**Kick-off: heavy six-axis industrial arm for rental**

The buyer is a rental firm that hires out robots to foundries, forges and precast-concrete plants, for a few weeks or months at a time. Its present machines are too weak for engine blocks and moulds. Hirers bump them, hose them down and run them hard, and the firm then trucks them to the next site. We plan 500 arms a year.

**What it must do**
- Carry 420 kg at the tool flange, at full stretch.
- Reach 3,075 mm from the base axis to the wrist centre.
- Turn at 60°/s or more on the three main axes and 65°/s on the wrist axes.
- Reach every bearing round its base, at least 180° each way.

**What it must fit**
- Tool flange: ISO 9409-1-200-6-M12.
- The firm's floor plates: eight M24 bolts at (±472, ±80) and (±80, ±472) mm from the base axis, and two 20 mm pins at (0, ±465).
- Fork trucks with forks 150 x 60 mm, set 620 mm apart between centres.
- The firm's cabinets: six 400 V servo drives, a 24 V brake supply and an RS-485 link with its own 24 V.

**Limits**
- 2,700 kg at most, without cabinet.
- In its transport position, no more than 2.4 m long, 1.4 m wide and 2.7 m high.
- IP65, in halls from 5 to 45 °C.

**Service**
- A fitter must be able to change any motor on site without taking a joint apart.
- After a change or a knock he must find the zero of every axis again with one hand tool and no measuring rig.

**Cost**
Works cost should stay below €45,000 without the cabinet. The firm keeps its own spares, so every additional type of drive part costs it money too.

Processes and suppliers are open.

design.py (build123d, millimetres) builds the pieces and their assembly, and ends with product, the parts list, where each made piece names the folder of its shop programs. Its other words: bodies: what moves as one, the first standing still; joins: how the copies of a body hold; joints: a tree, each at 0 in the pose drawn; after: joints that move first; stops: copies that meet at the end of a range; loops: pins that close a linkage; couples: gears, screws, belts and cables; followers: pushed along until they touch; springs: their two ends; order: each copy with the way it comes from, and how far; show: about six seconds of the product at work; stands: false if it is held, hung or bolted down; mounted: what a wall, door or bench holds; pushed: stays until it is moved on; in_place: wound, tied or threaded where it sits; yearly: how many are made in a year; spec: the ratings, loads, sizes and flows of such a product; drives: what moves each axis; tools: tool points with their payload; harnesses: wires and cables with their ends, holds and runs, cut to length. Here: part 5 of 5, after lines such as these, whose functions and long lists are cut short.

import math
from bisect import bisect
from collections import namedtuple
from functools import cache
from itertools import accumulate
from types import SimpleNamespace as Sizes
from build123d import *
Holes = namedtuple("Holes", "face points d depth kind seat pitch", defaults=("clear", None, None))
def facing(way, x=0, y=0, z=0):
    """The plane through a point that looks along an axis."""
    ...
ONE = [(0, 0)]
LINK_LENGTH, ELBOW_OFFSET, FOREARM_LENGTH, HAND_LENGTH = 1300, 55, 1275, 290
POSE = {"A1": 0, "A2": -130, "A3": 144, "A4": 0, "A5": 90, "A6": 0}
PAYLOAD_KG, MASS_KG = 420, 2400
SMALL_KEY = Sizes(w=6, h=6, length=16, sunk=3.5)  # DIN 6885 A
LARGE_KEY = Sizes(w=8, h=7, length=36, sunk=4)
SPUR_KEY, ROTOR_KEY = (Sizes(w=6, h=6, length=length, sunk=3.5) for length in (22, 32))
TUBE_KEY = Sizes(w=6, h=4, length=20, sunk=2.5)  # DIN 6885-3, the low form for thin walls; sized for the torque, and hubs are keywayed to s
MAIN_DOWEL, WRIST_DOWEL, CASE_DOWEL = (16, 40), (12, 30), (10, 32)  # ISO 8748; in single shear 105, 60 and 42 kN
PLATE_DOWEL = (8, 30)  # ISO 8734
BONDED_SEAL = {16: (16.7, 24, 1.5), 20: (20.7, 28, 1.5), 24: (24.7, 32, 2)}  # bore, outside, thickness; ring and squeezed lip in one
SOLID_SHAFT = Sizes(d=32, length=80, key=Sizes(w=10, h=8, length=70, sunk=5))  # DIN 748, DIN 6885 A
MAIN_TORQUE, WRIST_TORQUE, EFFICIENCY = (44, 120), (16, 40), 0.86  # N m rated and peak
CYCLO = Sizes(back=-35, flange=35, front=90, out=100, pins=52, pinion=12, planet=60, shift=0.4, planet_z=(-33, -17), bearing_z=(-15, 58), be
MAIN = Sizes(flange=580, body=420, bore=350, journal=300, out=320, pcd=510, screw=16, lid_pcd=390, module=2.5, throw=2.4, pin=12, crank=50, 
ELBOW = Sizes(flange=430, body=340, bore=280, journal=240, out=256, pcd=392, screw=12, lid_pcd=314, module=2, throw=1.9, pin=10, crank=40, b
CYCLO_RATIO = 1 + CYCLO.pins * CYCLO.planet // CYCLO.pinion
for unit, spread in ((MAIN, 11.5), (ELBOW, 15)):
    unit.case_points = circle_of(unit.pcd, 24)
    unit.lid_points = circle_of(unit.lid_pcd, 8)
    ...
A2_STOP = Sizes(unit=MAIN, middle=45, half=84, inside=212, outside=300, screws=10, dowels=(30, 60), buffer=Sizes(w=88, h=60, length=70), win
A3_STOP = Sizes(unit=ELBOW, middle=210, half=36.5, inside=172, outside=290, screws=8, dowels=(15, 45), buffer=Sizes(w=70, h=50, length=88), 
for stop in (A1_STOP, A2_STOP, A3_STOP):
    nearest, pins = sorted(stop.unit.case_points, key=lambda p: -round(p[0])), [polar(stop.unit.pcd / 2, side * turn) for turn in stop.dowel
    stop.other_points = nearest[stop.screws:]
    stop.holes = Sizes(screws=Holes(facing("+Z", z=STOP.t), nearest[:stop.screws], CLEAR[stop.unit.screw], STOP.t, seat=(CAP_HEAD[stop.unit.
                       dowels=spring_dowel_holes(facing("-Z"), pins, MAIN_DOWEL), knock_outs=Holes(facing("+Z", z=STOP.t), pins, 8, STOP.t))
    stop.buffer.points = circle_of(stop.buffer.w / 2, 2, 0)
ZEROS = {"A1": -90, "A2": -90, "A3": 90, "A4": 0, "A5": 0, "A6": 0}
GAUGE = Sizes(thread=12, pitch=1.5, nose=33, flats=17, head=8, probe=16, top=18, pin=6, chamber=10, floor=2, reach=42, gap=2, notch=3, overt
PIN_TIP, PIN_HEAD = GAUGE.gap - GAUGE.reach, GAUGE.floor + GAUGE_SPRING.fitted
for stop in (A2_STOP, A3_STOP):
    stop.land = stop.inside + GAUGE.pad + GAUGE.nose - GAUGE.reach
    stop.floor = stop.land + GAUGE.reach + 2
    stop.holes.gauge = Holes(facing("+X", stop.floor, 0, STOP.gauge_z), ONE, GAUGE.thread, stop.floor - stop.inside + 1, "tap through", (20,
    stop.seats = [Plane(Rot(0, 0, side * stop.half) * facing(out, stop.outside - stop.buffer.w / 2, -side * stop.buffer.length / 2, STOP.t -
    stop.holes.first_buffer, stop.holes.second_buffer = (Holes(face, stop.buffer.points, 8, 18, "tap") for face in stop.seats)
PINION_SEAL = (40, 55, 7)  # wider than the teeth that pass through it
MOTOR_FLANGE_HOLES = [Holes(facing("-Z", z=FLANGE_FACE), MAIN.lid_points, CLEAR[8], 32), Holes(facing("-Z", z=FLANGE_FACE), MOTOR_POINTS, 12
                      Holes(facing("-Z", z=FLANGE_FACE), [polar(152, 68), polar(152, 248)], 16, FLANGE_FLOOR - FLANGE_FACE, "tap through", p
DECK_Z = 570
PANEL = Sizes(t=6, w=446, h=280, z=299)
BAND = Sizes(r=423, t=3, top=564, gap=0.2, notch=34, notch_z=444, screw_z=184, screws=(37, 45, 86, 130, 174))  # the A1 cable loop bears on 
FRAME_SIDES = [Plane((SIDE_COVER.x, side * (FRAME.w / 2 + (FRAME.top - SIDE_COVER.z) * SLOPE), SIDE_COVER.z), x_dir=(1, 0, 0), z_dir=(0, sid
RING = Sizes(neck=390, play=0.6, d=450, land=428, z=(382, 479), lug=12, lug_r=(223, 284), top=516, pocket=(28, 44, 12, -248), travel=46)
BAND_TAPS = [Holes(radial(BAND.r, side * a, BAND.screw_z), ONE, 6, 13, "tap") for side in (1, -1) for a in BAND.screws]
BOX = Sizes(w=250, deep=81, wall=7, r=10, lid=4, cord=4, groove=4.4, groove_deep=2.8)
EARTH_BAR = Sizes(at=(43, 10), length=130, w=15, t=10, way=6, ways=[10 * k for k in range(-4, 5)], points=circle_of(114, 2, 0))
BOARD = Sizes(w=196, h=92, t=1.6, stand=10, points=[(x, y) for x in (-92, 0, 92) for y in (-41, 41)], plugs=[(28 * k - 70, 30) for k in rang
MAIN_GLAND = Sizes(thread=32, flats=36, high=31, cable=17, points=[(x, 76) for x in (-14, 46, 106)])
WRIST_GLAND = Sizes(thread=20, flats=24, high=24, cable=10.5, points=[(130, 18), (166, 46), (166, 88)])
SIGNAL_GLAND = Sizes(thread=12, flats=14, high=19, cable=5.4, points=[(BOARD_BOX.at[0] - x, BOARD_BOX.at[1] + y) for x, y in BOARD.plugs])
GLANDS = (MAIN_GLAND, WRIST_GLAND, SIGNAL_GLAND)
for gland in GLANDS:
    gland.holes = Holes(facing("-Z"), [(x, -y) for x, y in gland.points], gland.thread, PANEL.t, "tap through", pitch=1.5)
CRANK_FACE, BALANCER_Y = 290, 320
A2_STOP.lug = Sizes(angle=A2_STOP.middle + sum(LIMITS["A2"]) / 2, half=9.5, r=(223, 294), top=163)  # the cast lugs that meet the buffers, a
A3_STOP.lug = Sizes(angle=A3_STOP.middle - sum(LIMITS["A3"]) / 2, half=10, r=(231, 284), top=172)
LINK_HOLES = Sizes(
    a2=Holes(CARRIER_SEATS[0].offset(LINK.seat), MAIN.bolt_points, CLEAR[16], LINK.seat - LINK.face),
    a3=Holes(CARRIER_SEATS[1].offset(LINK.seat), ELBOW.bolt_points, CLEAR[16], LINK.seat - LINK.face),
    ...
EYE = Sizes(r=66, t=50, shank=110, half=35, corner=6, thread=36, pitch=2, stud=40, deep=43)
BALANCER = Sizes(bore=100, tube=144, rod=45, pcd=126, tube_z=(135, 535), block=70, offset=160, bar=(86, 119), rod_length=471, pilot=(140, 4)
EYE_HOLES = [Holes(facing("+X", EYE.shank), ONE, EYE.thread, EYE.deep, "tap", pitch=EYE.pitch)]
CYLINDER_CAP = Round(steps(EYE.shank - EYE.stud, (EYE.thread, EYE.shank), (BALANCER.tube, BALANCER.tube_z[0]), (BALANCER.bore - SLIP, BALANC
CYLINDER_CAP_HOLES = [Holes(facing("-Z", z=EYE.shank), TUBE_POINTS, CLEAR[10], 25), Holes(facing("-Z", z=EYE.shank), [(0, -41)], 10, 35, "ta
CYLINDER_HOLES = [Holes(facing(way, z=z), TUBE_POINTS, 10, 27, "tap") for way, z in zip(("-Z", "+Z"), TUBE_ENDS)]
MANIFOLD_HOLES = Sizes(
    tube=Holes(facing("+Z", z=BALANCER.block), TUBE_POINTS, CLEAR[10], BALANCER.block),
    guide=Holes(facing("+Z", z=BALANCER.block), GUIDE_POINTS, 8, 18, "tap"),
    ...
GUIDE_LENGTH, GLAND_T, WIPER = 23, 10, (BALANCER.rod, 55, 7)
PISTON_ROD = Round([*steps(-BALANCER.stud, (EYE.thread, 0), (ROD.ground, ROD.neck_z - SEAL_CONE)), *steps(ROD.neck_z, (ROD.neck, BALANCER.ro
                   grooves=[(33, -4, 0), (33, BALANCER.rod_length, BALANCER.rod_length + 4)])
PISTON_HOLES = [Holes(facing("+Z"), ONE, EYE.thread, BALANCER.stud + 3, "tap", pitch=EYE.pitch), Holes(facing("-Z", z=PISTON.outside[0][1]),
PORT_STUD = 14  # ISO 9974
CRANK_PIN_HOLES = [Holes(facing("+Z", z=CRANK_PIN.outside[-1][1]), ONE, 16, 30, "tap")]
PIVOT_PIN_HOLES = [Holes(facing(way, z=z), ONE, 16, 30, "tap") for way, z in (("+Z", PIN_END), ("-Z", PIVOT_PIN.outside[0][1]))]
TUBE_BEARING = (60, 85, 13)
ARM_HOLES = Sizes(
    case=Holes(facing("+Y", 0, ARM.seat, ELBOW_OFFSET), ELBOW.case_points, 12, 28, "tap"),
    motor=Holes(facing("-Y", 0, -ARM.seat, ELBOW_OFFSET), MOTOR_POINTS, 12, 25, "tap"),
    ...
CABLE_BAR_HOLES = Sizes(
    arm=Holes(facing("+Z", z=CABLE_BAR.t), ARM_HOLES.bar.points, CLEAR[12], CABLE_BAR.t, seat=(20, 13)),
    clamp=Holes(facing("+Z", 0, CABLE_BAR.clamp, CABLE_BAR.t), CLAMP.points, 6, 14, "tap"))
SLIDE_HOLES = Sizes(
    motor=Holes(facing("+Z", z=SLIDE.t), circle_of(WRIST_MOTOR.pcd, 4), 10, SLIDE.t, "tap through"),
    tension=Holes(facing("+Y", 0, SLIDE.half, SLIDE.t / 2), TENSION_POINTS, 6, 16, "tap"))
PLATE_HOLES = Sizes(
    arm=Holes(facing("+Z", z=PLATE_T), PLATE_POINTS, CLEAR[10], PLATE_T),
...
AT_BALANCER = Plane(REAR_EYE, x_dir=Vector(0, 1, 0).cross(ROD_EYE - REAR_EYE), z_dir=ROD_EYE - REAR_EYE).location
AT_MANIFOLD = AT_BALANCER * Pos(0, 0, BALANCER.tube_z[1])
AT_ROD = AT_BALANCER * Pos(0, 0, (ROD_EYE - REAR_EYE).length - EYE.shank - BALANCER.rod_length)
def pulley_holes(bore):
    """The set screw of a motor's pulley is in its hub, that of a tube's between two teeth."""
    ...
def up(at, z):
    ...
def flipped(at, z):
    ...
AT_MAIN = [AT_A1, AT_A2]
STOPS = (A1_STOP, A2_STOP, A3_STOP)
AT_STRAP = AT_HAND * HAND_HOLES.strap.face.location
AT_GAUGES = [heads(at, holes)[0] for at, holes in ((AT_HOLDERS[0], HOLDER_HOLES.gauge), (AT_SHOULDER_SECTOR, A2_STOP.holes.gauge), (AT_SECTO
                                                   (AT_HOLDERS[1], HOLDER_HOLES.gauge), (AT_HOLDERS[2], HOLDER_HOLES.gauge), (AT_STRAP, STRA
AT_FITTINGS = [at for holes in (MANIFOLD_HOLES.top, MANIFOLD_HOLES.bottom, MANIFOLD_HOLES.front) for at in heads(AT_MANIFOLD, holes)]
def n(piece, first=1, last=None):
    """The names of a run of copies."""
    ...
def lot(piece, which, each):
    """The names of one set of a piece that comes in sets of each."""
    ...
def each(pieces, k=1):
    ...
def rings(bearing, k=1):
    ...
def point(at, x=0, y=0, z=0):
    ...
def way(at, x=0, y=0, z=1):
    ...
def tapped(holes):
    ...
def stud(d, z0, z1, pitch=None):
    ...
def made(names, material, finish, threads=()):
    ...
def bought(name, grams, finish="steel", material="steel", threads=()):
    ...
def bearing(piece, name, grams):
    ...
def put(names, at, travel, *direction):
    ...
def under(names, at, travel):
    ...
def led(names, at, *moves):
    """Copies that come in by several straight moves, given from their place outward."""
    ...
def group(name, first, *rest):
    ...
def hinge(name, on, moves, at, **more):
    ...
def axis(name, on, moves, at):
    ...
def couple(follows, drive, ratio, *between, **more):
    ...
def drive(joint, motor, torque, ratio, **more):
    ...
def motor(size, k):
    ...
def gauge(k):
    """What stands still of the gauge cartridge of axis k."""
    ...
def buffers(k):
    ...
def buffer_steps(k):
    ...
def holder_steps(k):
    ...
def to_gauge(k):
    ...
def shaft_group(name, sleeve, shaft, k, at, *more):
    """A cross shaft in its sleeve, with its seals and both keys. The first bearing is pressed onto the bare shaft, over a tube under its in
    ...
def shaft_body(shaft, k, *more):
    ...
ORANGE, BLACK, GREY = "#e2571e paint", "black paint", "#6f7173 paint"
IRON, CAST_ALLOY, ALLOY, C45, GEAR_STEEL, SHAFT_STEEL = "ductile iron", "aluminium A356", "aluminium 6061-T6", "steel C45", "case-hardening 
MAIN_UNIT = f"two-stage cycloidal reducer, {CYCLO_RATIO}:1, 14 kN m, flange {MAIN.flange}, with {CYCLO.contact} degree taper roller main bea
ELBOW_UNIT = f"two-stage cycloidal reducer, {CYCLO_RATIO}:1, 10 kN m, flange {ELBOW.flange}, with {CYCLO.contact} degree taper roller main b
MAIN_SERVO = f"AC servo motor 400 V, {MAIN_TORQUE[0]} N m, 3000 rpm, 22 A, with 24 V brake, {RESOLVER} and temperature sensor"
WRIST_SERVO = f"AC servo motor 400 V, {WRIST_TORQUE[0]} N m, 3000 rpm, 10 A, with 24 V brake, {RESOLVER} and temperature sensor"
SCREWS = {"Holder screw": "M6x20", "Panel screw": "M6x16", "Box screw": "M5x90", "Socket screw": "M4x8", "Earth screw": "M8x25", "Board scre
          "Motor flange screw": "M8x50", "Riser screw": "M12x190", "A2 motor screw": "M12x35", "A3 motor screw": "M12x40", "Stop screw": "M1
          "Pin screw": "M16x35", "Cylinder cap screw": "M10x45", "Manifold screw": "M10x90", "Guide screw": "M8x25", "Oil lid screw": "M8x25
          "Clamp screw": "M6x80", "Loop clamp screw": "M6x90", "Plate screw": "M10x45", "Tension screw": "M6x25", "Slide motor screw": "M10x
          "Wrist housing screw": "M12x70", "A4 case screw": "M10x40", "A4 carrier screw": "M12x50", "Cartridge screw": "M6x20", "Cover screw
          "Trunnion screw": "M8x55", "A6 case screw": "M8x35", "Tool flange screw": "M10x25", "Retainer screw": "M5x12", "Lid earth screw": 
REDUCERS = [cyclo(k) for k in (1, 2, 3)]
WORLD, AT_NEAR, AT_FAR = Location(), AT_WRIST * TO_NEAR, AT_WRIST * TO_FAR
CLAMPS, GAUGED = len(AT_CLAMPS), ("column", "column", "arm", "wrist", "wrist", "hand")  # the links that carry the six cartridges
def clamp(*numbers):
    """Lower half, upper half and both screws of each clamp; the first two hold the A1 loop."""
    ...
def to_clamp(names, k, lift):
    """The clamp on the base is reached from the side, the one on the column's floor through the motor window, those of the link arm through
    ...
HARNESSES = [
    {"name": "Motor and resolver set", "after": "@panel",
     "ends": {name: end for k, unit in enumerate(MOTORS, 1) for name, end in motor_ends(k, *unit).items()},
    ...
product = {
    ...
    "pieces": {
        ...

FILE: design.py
        **made("Motor flange", IRON, BLACK, tapped(MOTOR_FLANGE_HOLES)),
        **made("Motor riser", ALLOY, BLACK),
        **made("Oil lid", CAST_ALLOY, "aluminium"),
        **made("A1 pinion, A2 pinion, A3 pinion, Large bevel gear, Small bevel gear, Spur gear, Idler gear", GEAR_STEEL, "steel"),
        **made("Link arm", IRON, ORANGE, tapped(LINK_HOLES)),
        **made("Pivot pin", SHAFT_STEEL, "blackened steel", tapped(PIVOT_PIN_HOLES)),
        **made("Crank pin", SHAFT_STEEL, "blackened steel", tapped(CRANK_PIN_HOLES)),
        **made("Pin cap", C45, "blackened steel"),
        **made("Trailing ring", IRON, BLACK),
        **made("Stop dog", "structural steel S355", BLACK),
        **made("Shoulder sector", "structural steel S355", ORANGE, tapped(A2_STOP.holes)),
        **made("Stop sector", "structural steel S355", ORANGE, tapped(A3_STOP.holes)),
        **made("Eye", C45, BLACK, tapped(EYE_HOLES)),
        **made("Cylinder cap", C45, BLACK, stud(EYE.thread, EYE.shank, CYLINDER_CAP.outside[0][1], EYE.pitch) + tapped(CYLINDER_CAP_HOLES)),
        **made("Cylinder", "structural steel S355", BLACK, tapped(CYLINDER_HOLES)),
        **made("Manifold", C45, BLACK, tapped(MANIFOLD_HOLES)),
        **made("Rod guide", "phosphor bronze", "bronze"),
        **made("Rod gland", C45, "blackened steel"),
        **made("Piston rod", SHAFT_STEEL, "chrome", stud(EYE.thread, 0, PISTON_ROD.outside[0][1], EYE.pitch) + stud(EYE.thread, BALANCER.rod_length, PISTON_ROD.outside[-1][1], EYE.pitch)),
        **made("Piston", IRON, "steel", tapped(PISTON_HOLES)),
        **made("Arm", CAST_ALLOY, ORANGE, tapped(ARM_HOLES)),
        **made("Motor plate", ALLOY, BLACK, tapped(PLATE_HOLES)),
        **made("Motor slide", "structural steel S355", BLACK, tapped(SLIDE_HOLES)),
        **made("Cable bar", ALLOY, BLACK, tapped(CABLE_BAR_HOLES)),
        **made("A4 tube, A5 tube, A6 shaft, Inner steady, Cartridge, Trunnion", C45, "steel"),
        **made("Idler pin", C45, "steel", tapped(IDLER_PIN_HOLES)),
        **made("Tilt shaft, Cross shaft", SHAFT_STEEL, "steel"),
        **made("Extension", CAST_ALLOY, ORANGE),
        **made("Wrist housing", CAST_ALLOY, ORANGE, tapped(WRIST_HOUSING_HOLES)),
        **made("Wrist body", CAST_ALLOY, ORANGE, tapped(WRIST_HOLES)),
        **made("Wrist cover", CAST_ALLOY, ORANGE, tapped(COVER_HOLES)),
        **made("Bearing plate", ALLOY, "aluminium", tapped(BEARING_PLATE_HOLES)),
        **made("Tilting housing", IRON, ORANGE, tapped(HAND_HOLES)),
        **made("Tool flange", SHAFT_STEEL, "blackened steel", tapped(TOOL_FLANGE_HOLES)),
        **made("Bearing retainer", "steel DC01", "steel"),
        **made("Thrust ring", C45, "blackened steel"),
        **{name: {"bought": f"ISO4762 {size}"} for name, size in SCREWS.items()},
        "Band screw": {"bought": "ISO7380 M6x12", "finish": "blackened steel"},
        "Set screw": {"bought": "ISO4026 M5x6"},
        "Idler screw": {"bought": "ISO7380 M10x20", "finish": "blackened steel"},
        **{f"{which} washer": {"bought": f"ISO7089 M{d}"} for which, d in (("Motor", 10), ("Plate", 10), ("Extension", 10), ("Wrist", 12))},

        "Idler washer": bought("large washer ISO 7093, {} x {} x {}".format(*IDLER_WASHER), 12, "blackened steel"),
        "Earth nut": {"bought": "ISO4032 M8"},
        "Earth bar": bought(f"brass earth terminal bar, {len(EARTH_BAR.ways)} screw ways for 2.5 to 16 mm2", 135, "brass", "brass"),
        "Shaft circlip": bought("shaft circlip DIN 471 20 x 1.2, groove 19 x 1.3", 1.3, "blackened steel", "spring steel"),
        "Eye circlip": bought("bore circlip DIN 472 90 x 3, groove 93.5 x 3.15", 33, "blackened steel", "spring steel"),
        "Web circlip": bought("bore circlip DIN 472 85 x 3, groove 88.5 x 3.15", 29, "blackened steel", "spring steel"),
        "Tube circlip": bought("round wire circlip DIN 7993 A 40, wire 2.5, groove 37.5", 5, "blackened steel", "spring steel"),
        "Gauge clip": {"bought": "DIN6799 4"},
        "Gauge cap": bought("threaded protective cap M16 x 1", 2, "black plastic", "PA6", tapped([Holes(facing("-Z", z=GAUGE.head), ONE, GAUGE.probe, GAUGE.top + 1 - GAUGE.head, "tap", pitch=1)])),
        "Gear shim": bought("shim washer 20 x 24 x 2", 2),
        **{piece: bought("bonded seal M{}, {} x {} x {}, nitrile, 400 bar".format(d, *BONDED_SEAL[d]), grams, "zinc steel") for piece, d, grams in (("Bonded seal", 16, 2), ("Duct seal", 20, 2.5), ("Port seal", 24, 4))},
        "Cover dowel": {"bought": "ISO2338 6x20"},
        "Plate dowel": bought("hardened dowel pin {} m6 x {}, steel, ISO 8734".format(*PLATE_DOWEL), 12),
        **{f"{which} dowel": bought("coiled spring pin ISO 8748 {} x {}, heavy duty".format(*size), grams, "blackened steel", "spring steel")
           for which, size, grams in (("Carrier", MAIN_DOWEL, 46), ("Stop", MAIN_DOWEL, 46), ("Wrist", WRIST_DOWEL, 19), ("Case", CASE_DOWEL, 14))},
        **{piece: bought(f"parallel key DIN 6885{'-3' * (key is TUBE_KEY)} A {key.w} x {key.h} x {key.length}", grams)
           for piece, key, grams in (("Key", SMALL_KEY, 4), ("Spur key", SPUR_KEY, 6), ("Rotor key", ROTOR_KEY, 9), ("Tube key", TUBE_KEY, 3.5), ("Pinion key", LARGE_KEY, 15))},
        "Standoff": bought("hexagon standoff M3 x 10, male and female", 2, "brass", "brass", stud(3, 0, -BOX.lid) + tapped([Holes(facing("+Z", z=BOARD.stand), ONE, 3, 8, "tap")])),
        "Motor socket": bought("heavy-duty bulkhead socket with flange gasket, size 24 B, 18 contacts and earth, 70 A 1000 V, IP65", 520, GREY, "aluminium"),
        "Data socket": bought("circular socket with flange gasket and potted back, 12 pins, flange 40 x 40, IP67", 70, "nickel", "brass"),
        **{f"{which} gland": bought(f"brass EMC cable gland M{g.thread} x 1.5, cable {grips} mm, IP68", grams, "nickel", "brass", stud(g.thread, 0, -PANEL.t, 1.5))
           for which, g, grips, grams in (("Main", MAIN_GLAND, "14 to 21", 105), ("Wrist", WRIST_GLAND, "7 to 13", 42), ("Signal", SIGNAL_GLAND, "3 to 6.5", 14))},
        **{f"{size} {part}": bought(name, round(grams * share), finish, material, threads) for size, name, u, share in (("Main", MAIN_UNIT, MAIN, 1), ("Elbow", ELBOW_UNIT, ELBOW, 0.6))
           for part, grams, finish, material, threads in (("reducer case", 75000, ORANGE, "steel", tapped(u.case_holes)), ("crank", 4000, "steel", "steel", ()), ("first disc", 11500, "steel", "steel", ()),
                                                          ("second disc", 11500, "steel", "steel", ()), ("bearing inner", 1300, "steel", "steel", ()), ("bearing outer", 2600, "steel", "steel", ()),
                                                          ("lip seal", 250, "black rubber", "rubber FKM", ()), ("O-ring", 15, "black rubber", "rubber FKM", ()))},
        **{f"{k} carrier": bought(MAIN_UNIT, 38000, threads=tapped(MAIN.carrier_holes)) for k in ("A1", "A2")},
        "A3 carrier": bought(ELBOW_UNIT, 25000, threads=tapped(ELBOW.carrier_holes)),
        **{f"{k} {part}": bought(f"cycloidal reducer, {u.ratio}:1, {rating}", grams, finish, threads=tapped(holes))
           for k, u, rating, masses in (("A4", A4, "3.5 kN m, hollow shaft", (13000, 25000, 2400)), ("A5", A5, "3.2 kN m", (4800, 8400, 1000)), ("A6", A6, "2.1 kN m", (4700, 9800, 700)))
           for part, grams, finish, holes in zip(("reducer case", "carrier", "input"), masses, (ORANGE, "steel", "steel"), (u.case_holes, u.carrier_holes, ()))},
        **{f"{size} {part}": bought(name, round(grams * share), finish, material) for size, name, share in (("Main", MAIN_SERVO, 1), ("Wrist", WRIST_SERVO, 0.5))
           for part, grams, finish, material in (("motor", 9500, BLACK, "aluminium"), ("stator", 12500, "copper", "steel"), ("rotor", 6500, "steel", "steel"), ("brake", 4600, "blackened steel", "steel"), ("resolver", 300, "copper", "steel"))},
        "Pulley rotor": bought(WRIST_SERVO, 3750),
        **{f"{which} seal": bought("rotary shaft seal {} x {} x {}, type A, fkm".format(*size), grams, "black rubber", "rubber FKM")
           for which, size, grams in (("Pinion", PINION_SEAL, 17), ("Tube", TUBE_SEAL, 17), ("Shaft", SHAFT_SEAL, 6), ("Sleeve", SLEEVE_SEAL, 10), ("Tilt", TILT_SEAL, 60))},
        **bearing("Eye bearing", "maintenance-free spherical plain bearing GE 60, 60 x 90 x 44", 1050),
        **bearing("Tube bearing", "sealed ball bearing 61912, 60 x 85 x 13", 200),
        **bearing("Plate bearing", "ball bearing 6008 C3, 40 x 68 x 15", 190),
        **bearing("Pilot bearing", "ball bearing 61804 C4, 20 x 32 x 7", 18),
        **bearing("Middle bearing", "ball bearing 61808-2RZ C3 with non-contact seals, greased for life, 40 x 52 x 7, 13,000 rpm", 34),
        **bearing("End bearing", "ball bearing 6007-2RZ C3 with non-contact seals, greased for life, 35 x 62 x 14", 160),
        **bearing("Tilt bearing", "ball bearing 61924, 120 x 165 x 22", 1200),
        **{f"{piece} {part}": {"bought": f"BEARING {number}"} for piece, number in (("Shaft bearing", 6004), ("Idler bearing", 6204)) for part in ("inner", "outer")},
        "Steady bearing": bought("sealed drawn cup needle bearing HK2020 2RS, 20 x 26 x 20", 23),
        **{piece: bought(f"timing pulley HTD 8M, 32 teeth, 20 mm belt, finish-bored to {bore}, keyway {key.w} wide", grams, threads=tapped(pulley_holes(bore)))
           for piece, bore, key, grams in (("Motor pulley", SOLID_SHAFT.d, SOLID_SHAFT.key, 1100), ("A4 pulley", TUBE_BEARING[0], TUBE_KEY, 490), ("A5 pulley", 40, TUBE_KEY, 780))},
        "Toothed belt": bought("timing belt HTD 8M, 20 wide, endless, 600 long, 75 teeth", 70, "black rubber", "rubber CR"),
        **{f"{which} accumulator": bought(f"bladder accumulator {litres} l, 330 bar, nitrogen at 78 bar, port M24 x 1.5", grams, BLACK, threads=stud(24, 0, PORT_STUD, 1.5)) for which, litres, grams in (("Lower", 6, 15500), ("Upper", 4, 11000))},
        "Pressure gauge": bought("pressure gauge 40 mm, 0 to 250 bar, back entry M20 x 1.5", 130, BLACK, threads=stud(20, 0, -PORT_STUD, 1.5)),
        "Filling valve": bought("hydraulic filling check valve M20 x 1.5", 90, "zinc steel", threads=stud(20, 0, -PORT_STUD, 1.5)),
        "Bursting disc": bought("bursting disc plug M20 x 1.5, opens at 160 bar", 70, "zinc steel", threads=stud(20, 0, -PORT_STUD, 1.5)),
        "Bleed valve": bought("hydraulic bleed and relief screw M20 x 1.5, low head, 400 bar", 45, "zinc steel", threads=stud(20, 0, -PORT_STUD, 1.5)),
        "Breather": bought("sintered breather filter M10 x 1", 12, "brass", "brass", stud(10, 0, -8, 1)),
        "Rod wiper": bought("metal-cased rod wiper {} x {} x {}".format(*WIPER), 12, "black rubber", "rubber NBR"),
        "Rod seal": bought("hydraulic rod seal 45 x 55 x 8", 7, "black rubber", "rubber NBR"),
        "Piston seal": bought("hydraulic piston seal 100 x 91.6 x 5.5", 8, "black rubber", "rubber NBR"),
        "Manifold O-ring": bought("O-ring 104 x 3", 3, "black rubber", "rubber NBR"),
        "Cover O-ring": bought("O-ring 305 x 2", 4, "black rubber", "rubber NBR"),
        **{f"{box} box seal": bought(f"closed-cell foam sealing cord, {BOX.cord} round, joined to a ring", 5, "black rubber", "foam") for box in ("Connector", "Board")},
        "Screw plug": bought("screw plug DIN908 M16x1.5, steel, hexagon socket 8", 22, "blackened steel", threads=stud(16, 0, -12, 1.5)),
        "Taper plug": bought("taper screw plug DIN906 M16x1.5, steel, hexagon socket 8", 12, "blackened steel", threads=stud(16, 0, -10, 1.5)),
        **{f"A{k} buffer": bought("polyester elastomer buffer {w} x {h} x {length} on a steel foot, ".format(**vars(stop.buffer)) + rating, grams, "black rubber", "TPU")
           for k, stop, rating, grams in zip((1, 2, 3), STOPS, ("7.0 kJ, 245 kN", "3.9 kJ, 240 kN", "3.1 kJ, 160 kN"), (1080, 750, 560))},
        "Link plug": bought("hole plug 44", 9, "black rubber", "rubber EPDM"),
        "Arm plug": bought("hole plug 92", 40, "black rubber", "rubber EPDM"),
        "Loop clamp half": bought("block clamp half for 66 mm conduit", 55, "black plastic", "PA6"),
        "Clamp half": bought("block clamp half for 50 mm conduit", 45, "black plastic", "PA6")},
    "bodies": {
        "base": ["Base-1"],
        "trailing ring": ["Trailing ring-1"],
        "column": ["Column-1", *REDUCERS[0].case, *REDUCERS[1].case, *n("Main case screw", 1, 34), *n("Motor flange", 1, 2), *n("Motor flange screw", 1, 16), "Motor riser-1", *n("Pinion seal", 1, 2), *motor("Main", 1), *motor("Main", 2),
                   *n("Riser screw", 1, 4), *n("A2 motor screw", 1, 4), *n("Screw plug", 1, 4), *n("Bonded seal", 1, 4), *each("Stop dog, Shoulder sector"), *n("Stop screw", 1, 14), *n("Stop dowel", 1, 6), *buffers(2),
                   *each("Pivot pin, Draw screw, Pin screw, Eye bearing inner"), *n("Pin cap", 1, 2), "Gauge holder-1", *n("Holder screw", 1, 2), *gauge(1), *gauge(2), *clamp(2, 3, 4)],
        "link arm": [*each("Link arm, Link plug, Crank pin, Thrust ring"), *REDUCERS[1].carrier, *REDUCERS[2].carrier, *n("Link screw", 1, 24), *n("Carrier dowel", 4, 9), "Pin cap-3", *each("Pin screw, Eye bearing inner", 2), *clamp(5, 6)],
        "arm": [*each("Arm, Arm plug, Oil lid, Cable bar, Stop sector, Motor plate, Tube bearing outer, End bearing outer, Web circlip, Extension, Wrist housing, A4 carrier"), *REDUCERS[2].case, *n("Oil lid screw", 1, 8),
                *n("Elbow case screw", 1, 16), *n("Sector screw", 1, 8), *n("Stop dowel", 7, 10), *buffers(3), *gauge(3), "Pinion seal-3", *motor("Main", 3), *n("A3 motor screw", 1, 4), *n("Bar screw", 1, 2),
                *(c for k in (1, 2) for c in each("Plate dowel, Motor slide, Toothed belt, Taper plug", k)), *n("Plate washer", 1, 12), *n("Plate screw", 1, 12), *n("Tension screw", 1, 4),
                *motor("Wrist", 1), *motor("Wrist", 2), *motor("Wrist", 3), *n("Motor washer", 1, 12), *n("Slide motor screw", 1, 8), *n("Wrist motor screw", 1, 4),
                *n("Extension washer", 1, 16), *n("Extension screw", 1, 16), *n("Wrist washer", 1, 24), *n("Wrist housing screw", 1, 12), *n("A4 carrier screw", 1, 12), *lot("Wrist dowel", 1, 4), *clamp(7)],
        "wrist": [*each("Wrist body, A4 reducer case, Bearing plate, Bearing retainer, Plate bearing outer, Tube seal, A5 reducer case, Tilt bearing outer, Tilt seal"), *n("A4 case screw", 1, 16), *n("A5 case screw", 1, 16), *n("Cartridge screw", 1, 8),
                  *n("Shaft bearing outer", 1, 4), *(c for k in (1, 2) for c in each("Cartridge, Wrist cover, Idler pin, Idler washer, Idler screw, Idler bearing inner, Cover O-ring", k)), *n("Cover screw", 1, 26), *n("Cover dowel", 1, 4),
                  *n("Gauge holder", 2, 3), *n("Holder screw", 3, 6), *gauge(4), *gauge(5), *n("Screw plug", 5, 6), *n("Bonded seal", 5, 6), "Taper plug-3", *n("Shaft circlip", 5, 6),
                  *n("Retainer screw", 1, 4), *n("Sleeve seal", 1, 4), *n("Case dowel", 1, 8)],
        "hand": [*each("Tilting housing, A5 carrier, Trunnion, Tilt bearing inner, A6 reducer case, Gauge strap"), *n("A5 carrier screw", 1, 12), *lot("Wrist dowel", 2, 4), *n("Trunnion screw", 1, 6), *n("A6 case screw", 1, 12),
                 "Cartridge-3", *n("Cartridge screw", 9, 12), *n("Shaft bearing outer", 5, 8), *n("Sleeve seal", 5, 6), "Taper plug-4", *n("Holder screw", 7, 8), *gauge(6)],
        "flange": ["Tool flange-1", "A6 carrier-1", *n("Tool flange screw", 1, A6.bolts), *lot("Wrist dowel", 3, 4)],
        **{f"gauge pin {k}": each("Gauge pin, Gauge clip", k) for k in range(1, 7)},
        "balancer": [*each("Cylinder, Eye, Eye bearing outer, Eye circlip, Cylinder cap, Breather, Manifold, Manifold O-ring, Rod guide, Rod seal, Rod gland, Rod wiper"),
                     *each("Pressure gauge, Filling valve, Bleed valve, Bursting disc, Lower accumulator, Upper accumulator"),
                     *n("Cylinder cap screw", 1, 8), *n("Manifold screw", 1, 8), *n("Guide screw", 1, 4), *n("Port seal", 1, 2), *n("Duct seal", 1, 4)],
        "balancer rod": [*each("Piston rod, Piston, Piston seal"), *each("Eye, Eye bearing outer, Eye circlip", 2)],
        **{f"{r.axis} crank {i + 1}": [copy] for r in REDUCERS for i, copy in enumerate(r.cranks)},
        **{f"{r.axis} disc {i + 1}": [copy] for r in REDUCERS for i, copy in enumerate(r.discs)},
        **{f"A{k} rotor": [*each("Main rotor, Pinion key", k), f"A{k} pinion-1"] for k in (1, 2, 3)},
        **{f"A{k + 3} rotor": each("Pulley rotor, Motor pulley, Set screw", k) for k in (1, 2)},
        "A4 tube": [*each("A4 tube, A4 input, A4 pulley, Tube bearing inner, Middle bearing outer"), "Set screw-3", *lot("Tube key", 1, 2)],
        "A5 tube": [*each("A5 tube, A5 pulley, Large bevel gear, Plate bearing inner, Pilot bearing outer, Shaft seal, Inner steady, Steady bearing, Tube circlip, Middle bearing inner, End bearing inner"), "Set screw-4", *lot("Tube key", 2, 2)],
        "A6 shaft": each("A6 shaft, Small bevel gear, Gear shim, Wrist rotor, Pilot bearing inner, Key, Rotor key"),
        "tilt shaft": shaft_body("Tilt shaft-1", 1, "Large bevel gear-2", "Spur gear-1", "Shaft circlip-1"),
        "near idler": each("Idler gear, Idler bearing outer"),
        "A5 input": ["A5 input-1", "Spur gear-2", "Spur key-5", "Shaft circlip-2"],
        "cross shaft": shaft_body("Cross shaft-1", 2, "Small bevel gear-2", "Spur gear-3", "Shaft circlip-3"),
        "far idler": each("Idler gear, Idler bearing outer", 2),
        "transfer shaft": shaft_body("Cross shaft-2", 3, "Small bevel gear-3", "Spur gear-4", "Shaft circlip-4"),
        "A6 input": shaft_body("Cross shaft-3", 4, "Small bevel gear-4", "A6 input-1")},
    "joins": [
        *([a, b, "press"] for a, b in [
            ("Pinion seal-1", "Motor flange-1"), ("Pinion seal-2", "Motor flange-2"), ("Pinion seal-3", "Oil lid-1"),
            *(each(pair, k) for k in (1, 2) for pair in ("Eye bearing outer, Eye", "Idler pin, Wrist cover", "Idler bearing inner, Idler pin", "Idler bearing outer, Idler gear")),
            *(each(pair) for pair in ("Pivot pin, Column", "Crank pin, Link arm", "Link plug, Link arm", "Arm plug, Arm", "Rod guide, Manifold", "Rod wiper, Rod gland", "Tube bearing inner, A4 tube", "Tube bearing outer, Arm",
                                      "Middle bearing outer, A4 tube", "End bearing inner, A5 tube", "Steady bearing, Inner steady", "Shaft seal, A5 tube", "Pilot bearing inner, A6 shaft", "Large bevel gear, A5 tube",
                                      "Plate bearing inner, A5 tube", "Plate bearing outer, Bearing plate", "Tube seal, Bearing plate", "Bearing plate, Wrist body", "Small bevel gear, A6 shaft", "Spur gear, Tilt shaft",
                                      "Tilt bearing inner, Trunnion", "Tilt bearing outer, Wrist body", "Tilt seal, Wrist body")),
            *((f"Shaft bearing outer-{2 * k}", sleeve) for k, sleeve in enumerate(("Cartridge-1", "Cartridge-2", "Trunnion-1", "Cartridge-3"), 1)),
            *((copy, shaft) for k, shaft in enumerate(("Tilt shaft-1", *n("Cross shaft", 1, 3)), 1) for copy in lot("Shaft bearing inner", k, 2)),
            *((seal, sleeve) for k, sleeve in enumerate(("Cartridge-1", "Cartridge-2", "Trunnion-1"), 1) for seal in lot("Sleeve seal", k, 2)),
            ("Large bevel gear-2", "Tilt shaft-1"), *((f"Small bevel gear-{k + 1}", f"Cross shaft-{k}") for k in (1, 2, 3)), ("Spur gear-3", "Cross shaft-1"), ("Spur gear-4", "Cross shaft-2"),
            *((pin, f"{holder}-1") for which, first, last, holder in (
                ("Carrier", 1, 3, "Base"), ("Carrier", 4, 9, "Link arm"), ("Stop", 1, 2, "Stop dog"), ("Stop", 3, 6, "Shoulder sector"), ("Stop", 7, 10, "Stop sector"), ("Plate", 1, 2, "Arm"),
                ("Wrist", 1, 4, "Wrist housing"), ("Wrist", 5, 8, "Tilting housing"), ("Wrist", 9, 12, "Tool flange"), ("Cover", 1, 4, "Wrist body"), ("Case", 1, 8, "Wrist body")) for pin in n(f"{which} dowel", first, last))]),
        # Retaining compound holds these endwise, against their own weight; keys carry the torque.
        *([a, b, "glue"] for a, b in [*((f"A{k} pinion-1", f"Main rotor-{k}") for k in (1, 2, 3)), each("Inner steady, A5 tube")]),
        *([*each("Eye circlip, Eye", k), "snap"] for k in (1, 2)), [*each("Web circlip, Arm"), "snap"], [*each("Tube circlip, A5 tube"), "snap"], *([*each("Gauge clip, Gauge pin", k), "snap"] for k in range(1, 7)),
        *([f"Shaft circlip-{k}", shaft, "snap"] for k, shaft in enumerate(("Tilt shaft-1", "A5 input-1", *n("Cross shaft", 1, 2), *n("Idler pin", 1, 2)), 1))],
    # The ranges are the controller's. Two degrees beyond them A1, A2 and A3 meet their buffers; A5 meets the fork.
    "joints": [
        axis("A1", "base", "column", Pos(0, 0, DECK_Z)), axis("A2", "column", "link arm", AT_A2 * Rot(180, 0, 0)), axis("A3", "link arm", "arm", AT_A3 * Rot(180, 0, 0)),
        axis("A4", "arm", "wrist", AT_A4), axis("A5", "wrist", "hand", AT_NEAR), axis("A6", "hand", "flange", AT_A6),
        hinge("balancer swing", "column", "balancer", up(AT_PIVOT, BALANCER_Y)),
        hinge("trailing ring", "base", "trailing ring", Pos(0, 0, RING.z[0]), range=[-RING.travel, RING.travel]),
        *({"name": f"gauge pin {k}", "type": "slide", "on": on, "moves": f"gauge pin {k}", "at": point(at), "axis": way(at), "range": [-GAUGE.gap - GAUGE.notch, 0], "after": {name: ZEROS[name] - POSE[name]}}
          for k, (name, on, at) in enumerate(zip(ZEROS, GAUGED, AT_GAUGES), 1)),
        {"name": "balancer stroke", "type": "slide", "on": "balancer", "moves": "balancer rod", "at": point(AT_MANIFOLD), "axis": way(AT_BALANCER)},
        *(hinge(f"{r.axis} crank {i + 1}", r.carrier_on, f"{r.axis} crank {i + 1}", r.at * Pos(x, y)) for r in REDUCERS for i, (x, y) in enumerate(r.unit.cranks)),
        *(hinge(f"{r.axis} disc {i + 1}", f"{r.axis} crank 1", f"{r.axis} disc {i + 1}", r.at * Pos(r.unit.cranks[0][0] + side * r.unit.throw, 0, CYCLO.disc_z[i])) for r in REDUCERS for i, side in enumerate((1, -1))),
        *(hinge(f"{r.axis} rotor", r.case_on, f"{r.axis} rotor", at) for r, at in zip(REDUCERS, AT_MAIN_ROTORS)),
        *(hinge(name, on, name, at) for name, on, at in (
            ("A4 tube", "arm", AT_A4), ("A4 rotor", "arm", flipped(AT_WRIST_MOTORS[0], 0)), ("A5 rotor", "arm", flipped(AT_WRIST_MOTORS[1], 0)),
            ("A5 input", "wrist", up(AT_NEAR, WRIST.floor)), ("near idler", "wrist", up(AT_IDLERS[0], SPUR_KEY_Z)), ("tilt shaft", "wrist", up(AT_TILT_SHAFT, WRIST.floor)), ("A5 tube", "wrist", up(AT_SHAFTS, WRIST.plate)),
            ("A6 input", "hand", up(AT_HAND, WRIST.floor)), ("transfer shaft", "hand", up(AT_FAR, WRIST.floor)), ("far idler", "wrist", up(AT_IDLERS[1], SPUR_KEY_Z)),
            ("cross shaft", "wrist", up(AT_CROSS_SHAFTS[0], WRIST.floor)), ("A6 shaft", "wrist", up(AT_SHAFTS, WRIST.plate))))],
    "loops": [{"between": ["balancer rod", "link arm"], "at": point(AT_CRANK, z=BALANCER_Y), "axis": way(AT_CRANK)}],
    "stops": [{"joint": "trailing ring", "at": side * RING.travel, "between": ["Trailing ring-1", f"A1 buffer-{k}"]} for k, side in ((1, -1), (2, 1))],
    "followers": [{"joint": "trailing ring", "between": ["Trailing ring-1", "Stop dog-1"], "pushed": True}],
    "springs": [{"copy": f"Gauge spring-{k}", "from": [on, point(at, z=GAUGE.floor)], "to": [f"gauge pin {k}", point(at, z=PIN_HEAD)]} for k, (on, at) in enumerate(zip(GAUGED, AT_GAUGES), 1)],
    "couples": [
        *(couple(f"{r.axis} disc {i + 1}", r.axis, r.sense * CYCLO.pins, copy, r.case[0], unit=True) for r in REDUCERS for i, copy in enumerate(r.discs)),
        *(couple(f"{r.axis} crank {i + 1}", f"{r.axis} disc 1", -1, copy, r.discs[0], unit=True) for r in REDUCERS for i, copy in enumerate(r.cranks)),
        *(couple(f"{r.axis} rotor", f"{r.axis} crank 1", -CYCLO_RATIO / CYCLO.pins, f"{r.axis} pinion-1", r.cranks[0]) for r in REDUCERS),
        couple("A4 tube", "A4", -A4.ratio, "A4 input-1", "A4 reducer case-1", unit=True),
        couple("A5 input", "A5", A5.ratio, "A5 input-1", "A5 carrier-1", unit=True),
        couple("near idler", "A5 input", -SPUR.teeth / SPUR.idler, "Idler gear-1", "Spur gear-2"),
        couple("tilt shaft", "near idler", -SPUR.idler / SPUR.teeth, "Spur gear-1", "Idler gear-1"),
        couple("A5 tube", "tilt shaft", -1, "Large bevel gear-1", "Large bevel gear-2"),
        *({"follows": f"A{k + 3} rotor", "drive": f"A{k + 3} tube", "between": [f"Motor pulley-{k}", f"A{k + 3} pulley-1"], "belt": f"Toothed belt-{k}"} for k in (1, 2)),
        couple("A6 input", "A6", A6.ratio, "A6 input-1", "A6 carrier-1", unit=True),
        couple("transfer shaft", "A6 input", -1, "Small bevel gear-3", "Small bevel gear-4"),
        couple("far idler", "transfer shaft", -SPUR.teeth / SPUR.idler, "Idler gear-2", "Spur gear-4"),
        couple("cross shaft", "far idler", -SPUR.idler / SPUR.teeth, "Spur gear-3", "Idler gear-2"),
        couple("A6 shaft", "cross shaft", -1, "Small bevel gear-1", "Small bevel gear-2")],
    # The rating of A2 is that of motor and reducer alone; the balancer adds up to 14.3 kN m
    "drives": [
        *(drive(f"A{k}", each("Main stator, Main rotor", k), MAIN_TORQUE, CYCLO_RATIO) for k in (1, 2, 3)),
        drive("A4", each("Wrist stator, Pulley rotor", 1), WRIST_TORQUE, A4.ratio),
        drive("A5", each("Wrist stator, Pulley rotor", 2), WRIST_TORQUE, A5.ratio, **{"with": "A4"}),
        drive("A6", ["Wrist stator-3", "Wrist rotor-1"], WRIST_TORQUE, A6.ratio, **{"with": "A4"})],
    "tools": [{"on": "Tool flange-1", "at": point(AT_HAND, z=HAND_LENGTH), "payload_kg": PAYLOAD_KG}],
    "order": [
        {"put": ["Base-1"]}, *buffer_steps(1), put(n("Carrier dowel", 1, 3), WORLD, 40), put("Trailing ring-1", WORLD, 110),
        *(group(f"gauge {k}", f"Gauge cartridge-{k}", put(f"Gauge spring-{k}", at, 30), put(f"Gauge pin-{k}", at, 70), put(f"Gauge clip-{k}", at, 15, -1, 0, 0), put(f"Gauge cap-{k}", at, 20)) for k, at in enumerate(AT_GAUGES, 1)),
        *(group(f"flange {k}", f"Motor flange-{k}", under([f"Pinion seal-{k}", *lot("Bonded seal", k, 2)], at, 20), under(lot("Screw plug", k, 2), at, 20)) for k, at in enumerate(AT_MAIN, 1)),
        *(group(f"motor {k}", f"A{k} pinion-1", put(f"Pinion key-{k}", at, 20, 1, 0, 0), under([*motor("Main", k), f"Main rotor-{k}"], at, 70)) for k, at in enumerate(AT_MAIN_ROTORS, 1)),
        group("dog", "Stop dog-1", under(n("Stop dowel", 1, 2), AT_A1, 30)),
        group("shoulder stop", "Shoulder sector-1", under(n("Stop dowel", 3, 6), AT_A2, 30), *buffer_steps(2)),
        group("elbow stop", "Stop sector-1", under(n("Stop dowel", 7, 10), AT_A3, 30), *buffer_steps(3)),
        group("turntable", REDUCERS[0].whole, under("@flange 1", AT_A1, 30), under(lot("Motor flange screw", 1, 8), AT_A1, 60), under("Motor riser-1", AT_A1, 30), under("@motor 1", AT_A1, 240),
              under(n("Riser screw", 1, 4), AT_A1, 470), under("Column-1", AT_A1, 520), put(n("Main case screw", 1, 20), AT_A1, 130), put("@dog", AT_A1, 100), put(n("Stop screw", 1, 4), AT_A1, 150)),
        put("@turntable", WORLD, 100), under(n("Base carrier screw", 1, 12), WORLD, 510),
        group("shoulder", REDUCERS[1].whole, under("@flange 2", AT_A2, 30), under(lot("Motor flange screw", 2, 8), AT_A2, 60)),
        put("@shoulder", AT_A2, 400), put(n("Main case screw", 21, 34), AT_A2, 130), put("@shoulder stop", AT_A2, 100), put(n("Stop screw", 5, 14), AT_A2, 150),
        under("@motor 2", AT_A2, 320), under(n("A2 motor screw", 1, 4), AT_A2, 320), put("Pivot pin-1", AT_A2, 140), under("Pin cap-1", AT_A2, 30), under("Draw screw-1", AT_A2, 280),
        group("link", "Link arm-1", under("Crank pin-1", AT_A2, 190), under(["Link plug-1", *n("Carrier dowel", 4, 9)], AT_A2, 90)),
        put("@link", AT_A2, 250), put(lot("Link screw", 1, 12), AT_A2, 270),
        # The piston seal is a closed ring, stretched over the piston
        group("cylinder", "Piston rod-1", under("Piston-1", AT_ROD, 50), {"put": ["Piston seal-1"], "in_place": "opened"}, under("Cylinder-1", AT_ROD, 420), under("Cylinder cap-1", AT_ROD, 20),
              under([*n("Cylinder cap screw", 1, 8), "Breather-1"], AT_ROD, 90),
              group("head", "Manifold-1", under("Manifold O-ring-1", AT_ROD, 15), put("Rod guide-1", AT_ROD, 45), put("Rod seal-1", AT_ROD, 40), put("Rod gland-1", AT_ROD, 30), put([*n("Guide screw", 1, 4), "Rod wiper-1"], AT_ROD, 35)),
              put("@head", AT_ROD, 250), put(n("Manifold screw", 1, 8), AT_ROD, 260), under("Eye-1", AT_ROD, 45), put("Eye-2", AT_ROD, 45), *(put(rings("Eye bearing", k), AT_A2, 60) for k in (1, 2)),
              put(n("Eye circlip", 1, 2), AT_A2, 20), under(n("Port seal", 1, 2), AT_ROD, 10), under(each("Lower accumulator, Upper accumulator"), AT_ROD, 30),
              *(put(copy, at, 40) for k, (fitting, at) in enumerate(zip(each("Bleed valve, Bursting disc, Pressure gauge, Filling valve"), AT_FITTINGS), 1) for copy in (f"Duct seal-{k}", fitting))),
        put("Thrust ring-1", AT_A2, 160), put("@cylinder", AT_A2, 220), put(n("Pin cap", 2, 3), AT_A2, 110), put(n("Pin screw", 1, 2), AT_A2, 140),
        group("elbow", REDUCERS[2].whole, under("Oil lid-1", AT_A3, 20), under([*n("Oil lid screw", 1, 8), "Pinion seal-3"], AT_A3, 45), under("Arm-1", AT_A3, 120), put(n("Elbow case screw", 1, 16), AT_A3, 140),
              put("@elbow stop", AT_A3, 100), put(n("Sector screw", 1, 8), AT_A3, 150), under("Arm plug-1", AT_A3, 40), put(n("Plate dowel", 1, 2), AT_SHAFTS, 30)),
        under("@elbow", AT_A3, 300), put(lot("Link screw", 2, 12), AT_A3, 270), under("@motor 3", AT_A3, 270), under(n("A3 motor screw", 1, 4), AT_A3, 310),
        shaft_group("near cartridge", "Cartridge-1", "Tilt shaft-1", 1, AT_NEAR),
        # The tilt bearing is pressed onto the trunnion on the bench, and later into the cheek by a tube on its outer ring
        *(shaft_group(name, sleeve, f"Cross shaft-{k}", k + 1, at, *more, under(f"Small bevel gear-{k + 1}", at, 30)) for k, (name, sleeve, at, *more) in enumerate((
            ("far cartridge", "Cartridge-2", AT_FAR), ("trunnion", "Trunnion-1", AT_FAR, under(rings("Tilt bearing"), AT_FAR, 130)), ("hand cartridge", "Cartridge-3", AT_HAND)), 1)),
        group("tool flange", "Tool flange-1", under(lot("Wrist dowel", 3, 4), AT_HAND, 40)),
        group("hand", "Tilting housing-1", put("@hand cartridge", AT_HAND, 200), put(lot("Cartridge screw", 3, 4), AT_HAND, 90), put(each("A6 reducer case, A6 carrier, A6 input"), AT_HAND, 40),
              put(n("A6 case screw", 1, 12), AT_HAND, 90), put("@tool flange", AT_HAND, 30), put(n("Tool flange screw", 1, A6.bolts), AT_HAND, 50), put("Taper plug-4", AT_HAND, 30, 1, 0, 0)),
        group("steady", "Inner steady-1", under("Steady bearing-1", AT_SHAFTS, 30)),
        group("bearing plate", "Bearing plate-1", put("Tube seal-1", AT_SHAFTS, 20)),
        group("inner shafts", "A5 tube-1", put("@steady", AT_SHAFTS, 755), under("@bearing plate", AT_SHAFTS, 60), under("Tube circlip-1", AT_SHAFTS, 50), under(rings("Plate bearing"), AT_SHAFTS, 50),
              put("Tube key-3", AT_TUBES, 120, 1, 0, 0), under("Bearing retainer-1", AT_SHAFTS, 40), under(n("Retainer screw", 1, 4), AT_SHAFTS, 40), under("Shaft seal-1", AT_SHAFTS, 40), under("A6 shaft-1", AT_SHAFTS, 1500),
              under(rings("Pilot bearing"), AT_SHAFTS, 30), under("Large bevel gear-1", AT_SHAFTS, 50), under("Gear shim-1", AT_SHAFTS, 30), put("Key-1", AT_FAR, 5), under("Small bevel gear-1", AT_SHAFTS, 30)),
        *(group(f"cover {k}", f"Wrist cover-{k}", under(f"Idler pin-{k}", at, 20), put(f"Idler washer-{k}", at, 20), put(f"Idler screw-{k}", at, 40),
                group(f"idler {k}", f"Idler gear-{k}", under(rings("Idler bearing", k), at, 20)), under(f"@idler {k}", at, 30),
                under(f"Shaft circlip-{k + 4}", at, 10), under(f"Cover O-ring-{k}", at, 40), put(f"Bonded seal-{k + 4}", at, 20), put(f"Screw plug-{k + 4}", at, 30)) for k, at in enumerate(AT_COVERS, 1)),
        group("outer tube", "A4 tube-1", put("Tube key-1", AT_TUBES, 20, 1, 0, 0), under(rings("Middle bearing"), AT_SHAFTS, 160)),
        group("wrist housing", "Wrist housing-1", under(lot("Wrist dowel", 1, 4), AT_SHAFTS, 120)),
        group("wrist", "Wrist body-1", put("@near cartridge", AT_NEAR, 190), put(lot("Cartridge screw", 1, 4), AT_NEAR, 100),
              led("Large bevel gear-2", AT_WRIST, (0, 26, 0), (160, 0, 0)),
              put("@far cartridge", AT_FAR, 215), put(lot("Cartridge screw", 2, 4), AT_FAR, 100), put("@inner shafts", AT_SHAFTS, 90),
              put(each("A4 reducer case, A4 carrier, A4 input"), AT_SHAFTS, 1450), put(n("A4 case screw", 1, 16), AT_SHAFTS, 160), *holder_steps(2),
              put("@hand", AT_HAND, 320), put(lot("Wrist dowel", 2, 4) + n("Case dowel", 1, 8), AT_NEAR, 140), put(each("A5 reducer case, A5 carrier, A5 input"), AT_NEAR, 130), put(n("A5 case screw", 1, 16) + n("A5 carrier screw", 1, 12), AT_NEAR, 140),
              put("Tilt seal-1", AT_FAR, 110), put("@trunnion", AT_FAR, 215), put(n("Trunnion screw", 1, 6), AT_FAR, 135), put("Spur key-5", AT_SHAFTS, 20),
              *(step for k, at in enumerate(AT_COVERS, 1) for step in (put(lot("Spur gear", k, 2) + lot("Cover dowel", k, 2), at, 45), put(lot("Shaft circlip", k, 2), at, 20), put(f"@cover {k}", at, 50), put(lot("Cover screw", k, len(COVER_POINTS)), at, 45))),
              under("Taper plug-3", AT_WRIST, 30), put("@wrist housing", AT_SHAFTS, 1400), put(lot("Wrist washer", 1, 12), AT_SHAFTS, 70), put(n("A4 carrier screw", 1, 12), AT_SHAFTS, 115),
              put("Extension-1", AT_SHAFTS, 1250), put(lot("Wrist washer", 2, 12), AT_SHAFTS, 230), put(n("Wrist housing screw", 1, 12), AT_SHAFTS, 300), put("@outer tube", AT_SHAFTS, 1360)),
        under("@wrist", AT_SHAFTS, 1000), *(led(lot(f"Extension {part}", k, 8), AT_SHAFTS, (0, 0, -50), (0, y, 0)) for part in ("washer", "screw") for k, y in ((1, -200), (2, 200))),
        put(rings("Tube bearing"), AT_SHAFTS, 160), put("Web circlip-1", AT_SHAFTS, 150),
        put("Tube key-2", AT_TUBES, 15, 1, 0, 0), put("A4 pulley-1", AT_SHAFTS, 150), put("Set screw-3", AT_FAR, 100), put("Tube key-4", AT_TUBES, 15, 1, 0, 0), put("A5 pulley-1", AT_SHAFTS, 110), put("Set screw-4", AT_FAR, 100),
        put(n("Taper plug", 1, 2), AT_FAR, 30), put("Rotor key-1", AT_FAR, 15),
        # Each belt is hung on its tube's pulley. The motor's pulley has no flanges, and slips into it while the slide stands inward.
        {"put": n("Toothed belt", 1, 2), "in_place": "wound"},
        put("Motor plate-1", AT_SHAFTS, 70), put(n("Motor slide", 1, 2), AT_SHAFTS, 50), put(n("Plate washer", 1, 12), AT_SHAFTS, 40), put(n("Plate screw", 1, 12), AT_SHAFTS, 80), put(rings("End bearing"), AT_SHAFTS, 70),
        *(step for k, at in enumerate(AT_WRIST_MOTORS[:2], 1) for step in (
            group(f"motor {k + 3}", [*motor("Wrist", k), f"Pulley rotor-{k}"], put(f"Motor pulley-{k}", at, 80), put(f"Set screw-{k}", at, 70, 0, 1, 0)),
            put(f"@motor {k + 3}", AT_SHAFTS, 350), put(lot("Motor washer", k, 4), AT_SHAFTS, 260), put(lot("Slide motor screw", k, 4), AT_SHAFTS, 260), put(lot("Tension screw", k, 2), AT_SLIDES[k - 1], 40, 0, 1, 0))),
        put([*motor("Wrist", 3), "Wrist rotor-1"], AT_SHAFTS, 250), put(lot("Motor washer", 3, 4), AT_SHAFTS, 260), put(n("Wrist motor screw", 1, 4), AT_SHAFTS, 260),
        put("Cable bar-1", AT_BAR, 60), put(n("Bar screw", 1, 2), AT_BAR, 60),
        *(to_clamp(clamp(k)[0], k, 60) for k in range(1, CLAMPS + 1)),
        group("panel", "Connector panel-1", under(n("Earth screw", 1, 3), AT_PANEL, 35), put("Earth bar-1", AT_PANEL, 30), put(n("Earth nut", 1, 3), AT_PANEL, 30), put("Data socket-1", AT_PANEL, 80), put(lot("Socket screw", 3, 4), AT_PANEL, 60),
              *(under(n(f"{which} gland", 1, len(g.points)), AT_PANEL, 50) for which, g in zip(("Main", "Wrist", "Signal"), GLANDS))),
        put("@panel", AT_PANEL, 80), put(n("Panel screw", 1, 6), AT_PANEL, 80),
        *(step for k in range(1, CLAMPS + 1) for step in (to_clamp(clamp(k)[1], k, 40), to_clamp(clamp(k)[2:], k, 95))),
        group("socket lid", "Socket lid-1", put(n("Motor socket", 1, 2), AT_PANEL, 30), put(n("Socket screw", 1, 8), AT_PANEL, 50), under("Lid earth screw-1", AT_PANEL, 20)),
        group("board lid", "Board lid-1", under(n("Standoff", 1, 6), AT_PANEL, 15), under("Resolver board-1", AT_PANEL, 15), under(n("Board screw", 1, 6), AT_PANEL, 25)),
        *(step for box in ("Connector box", "Board box") for step in (group(box, f"{box}-1", under(f"{box} seal-1", AT_PANEL, 10), put(f"{box} seal-2", AT_PANEL, 10)), put(f"@{box}", AT_PANEL, 80))),

        put("@socket lid", AT_PANEL, 40), put("@board lid", AT_PANEL, 70), put(n("Box screw", 1, 8), AT_PANEL, 130),
        put("Near band-1", TO_NEAR, 520), put("Far band-1", TO_FAR, 520), put("Band strip-1", TO_FAR, 200), put("Band strip-2", TO_NEAR, 200),
        *(put(f"Band screw-{k}", h.face.location, 100) for k, h in enumerate(BAND_TAPS, 1)),
        *(put(names, face.location, 20) for k, face in enumerate(FRAME_SIDES, 1) for names in (f"Side cover-{k}", lot("Band screw", len(BAND.screws) + k, 2))),
        put("Gauge post-1", WORLD, 40), *holder_steps(1), *holder_steps(3), put("Gauge strap-1", AT_STRAP, 30), put(n("Holder screw", 7, 8), AT_STRAP, 40), *(to_gauge(k) for k in range(1, 7))],
    "harnesses": HARNESSES,
    "show": [{"move": {"A2": 45, "A3": -50, "A5": -60}, "seconds": 1.2},
             {"move": {"A1": 60, "A2": 90, "A3": -65, "A5": -39, "A6": 90}, "seconds": 1.3},
             {"move": {"A2": 50, "A3": -75, "A4": 90, "A5": -130}, "seconds": 1.3},
             {"move": {"A1": -50, "A2": 85, "A3": -70, "A4": 0, "A5": -29, "A6": -90}, "seconds": 1.7},
             {"move": {"A1": 0, "A2": 0, "A3": 0, "A5": 0, "A6": 0}, "seconds": 1.4}],
    "spec": {"grams": MASS_KG * 1000, "volts": 400, "ip": 65, "mates": [["Tool flange-1", "PCD 200"]],
             "loads": [{"on": "Tool flange-1", "newtons": round(9.81 * PAYLOAD_KG), "way": [0, 0, -1], "at": point(AT_HAND, z=HAND_LENGTH)}, {"in": "Cylinder-1", "bar": BALANCER.bar[1]}]},
    "stands": False,
    "mounted": ["Base-1"]}
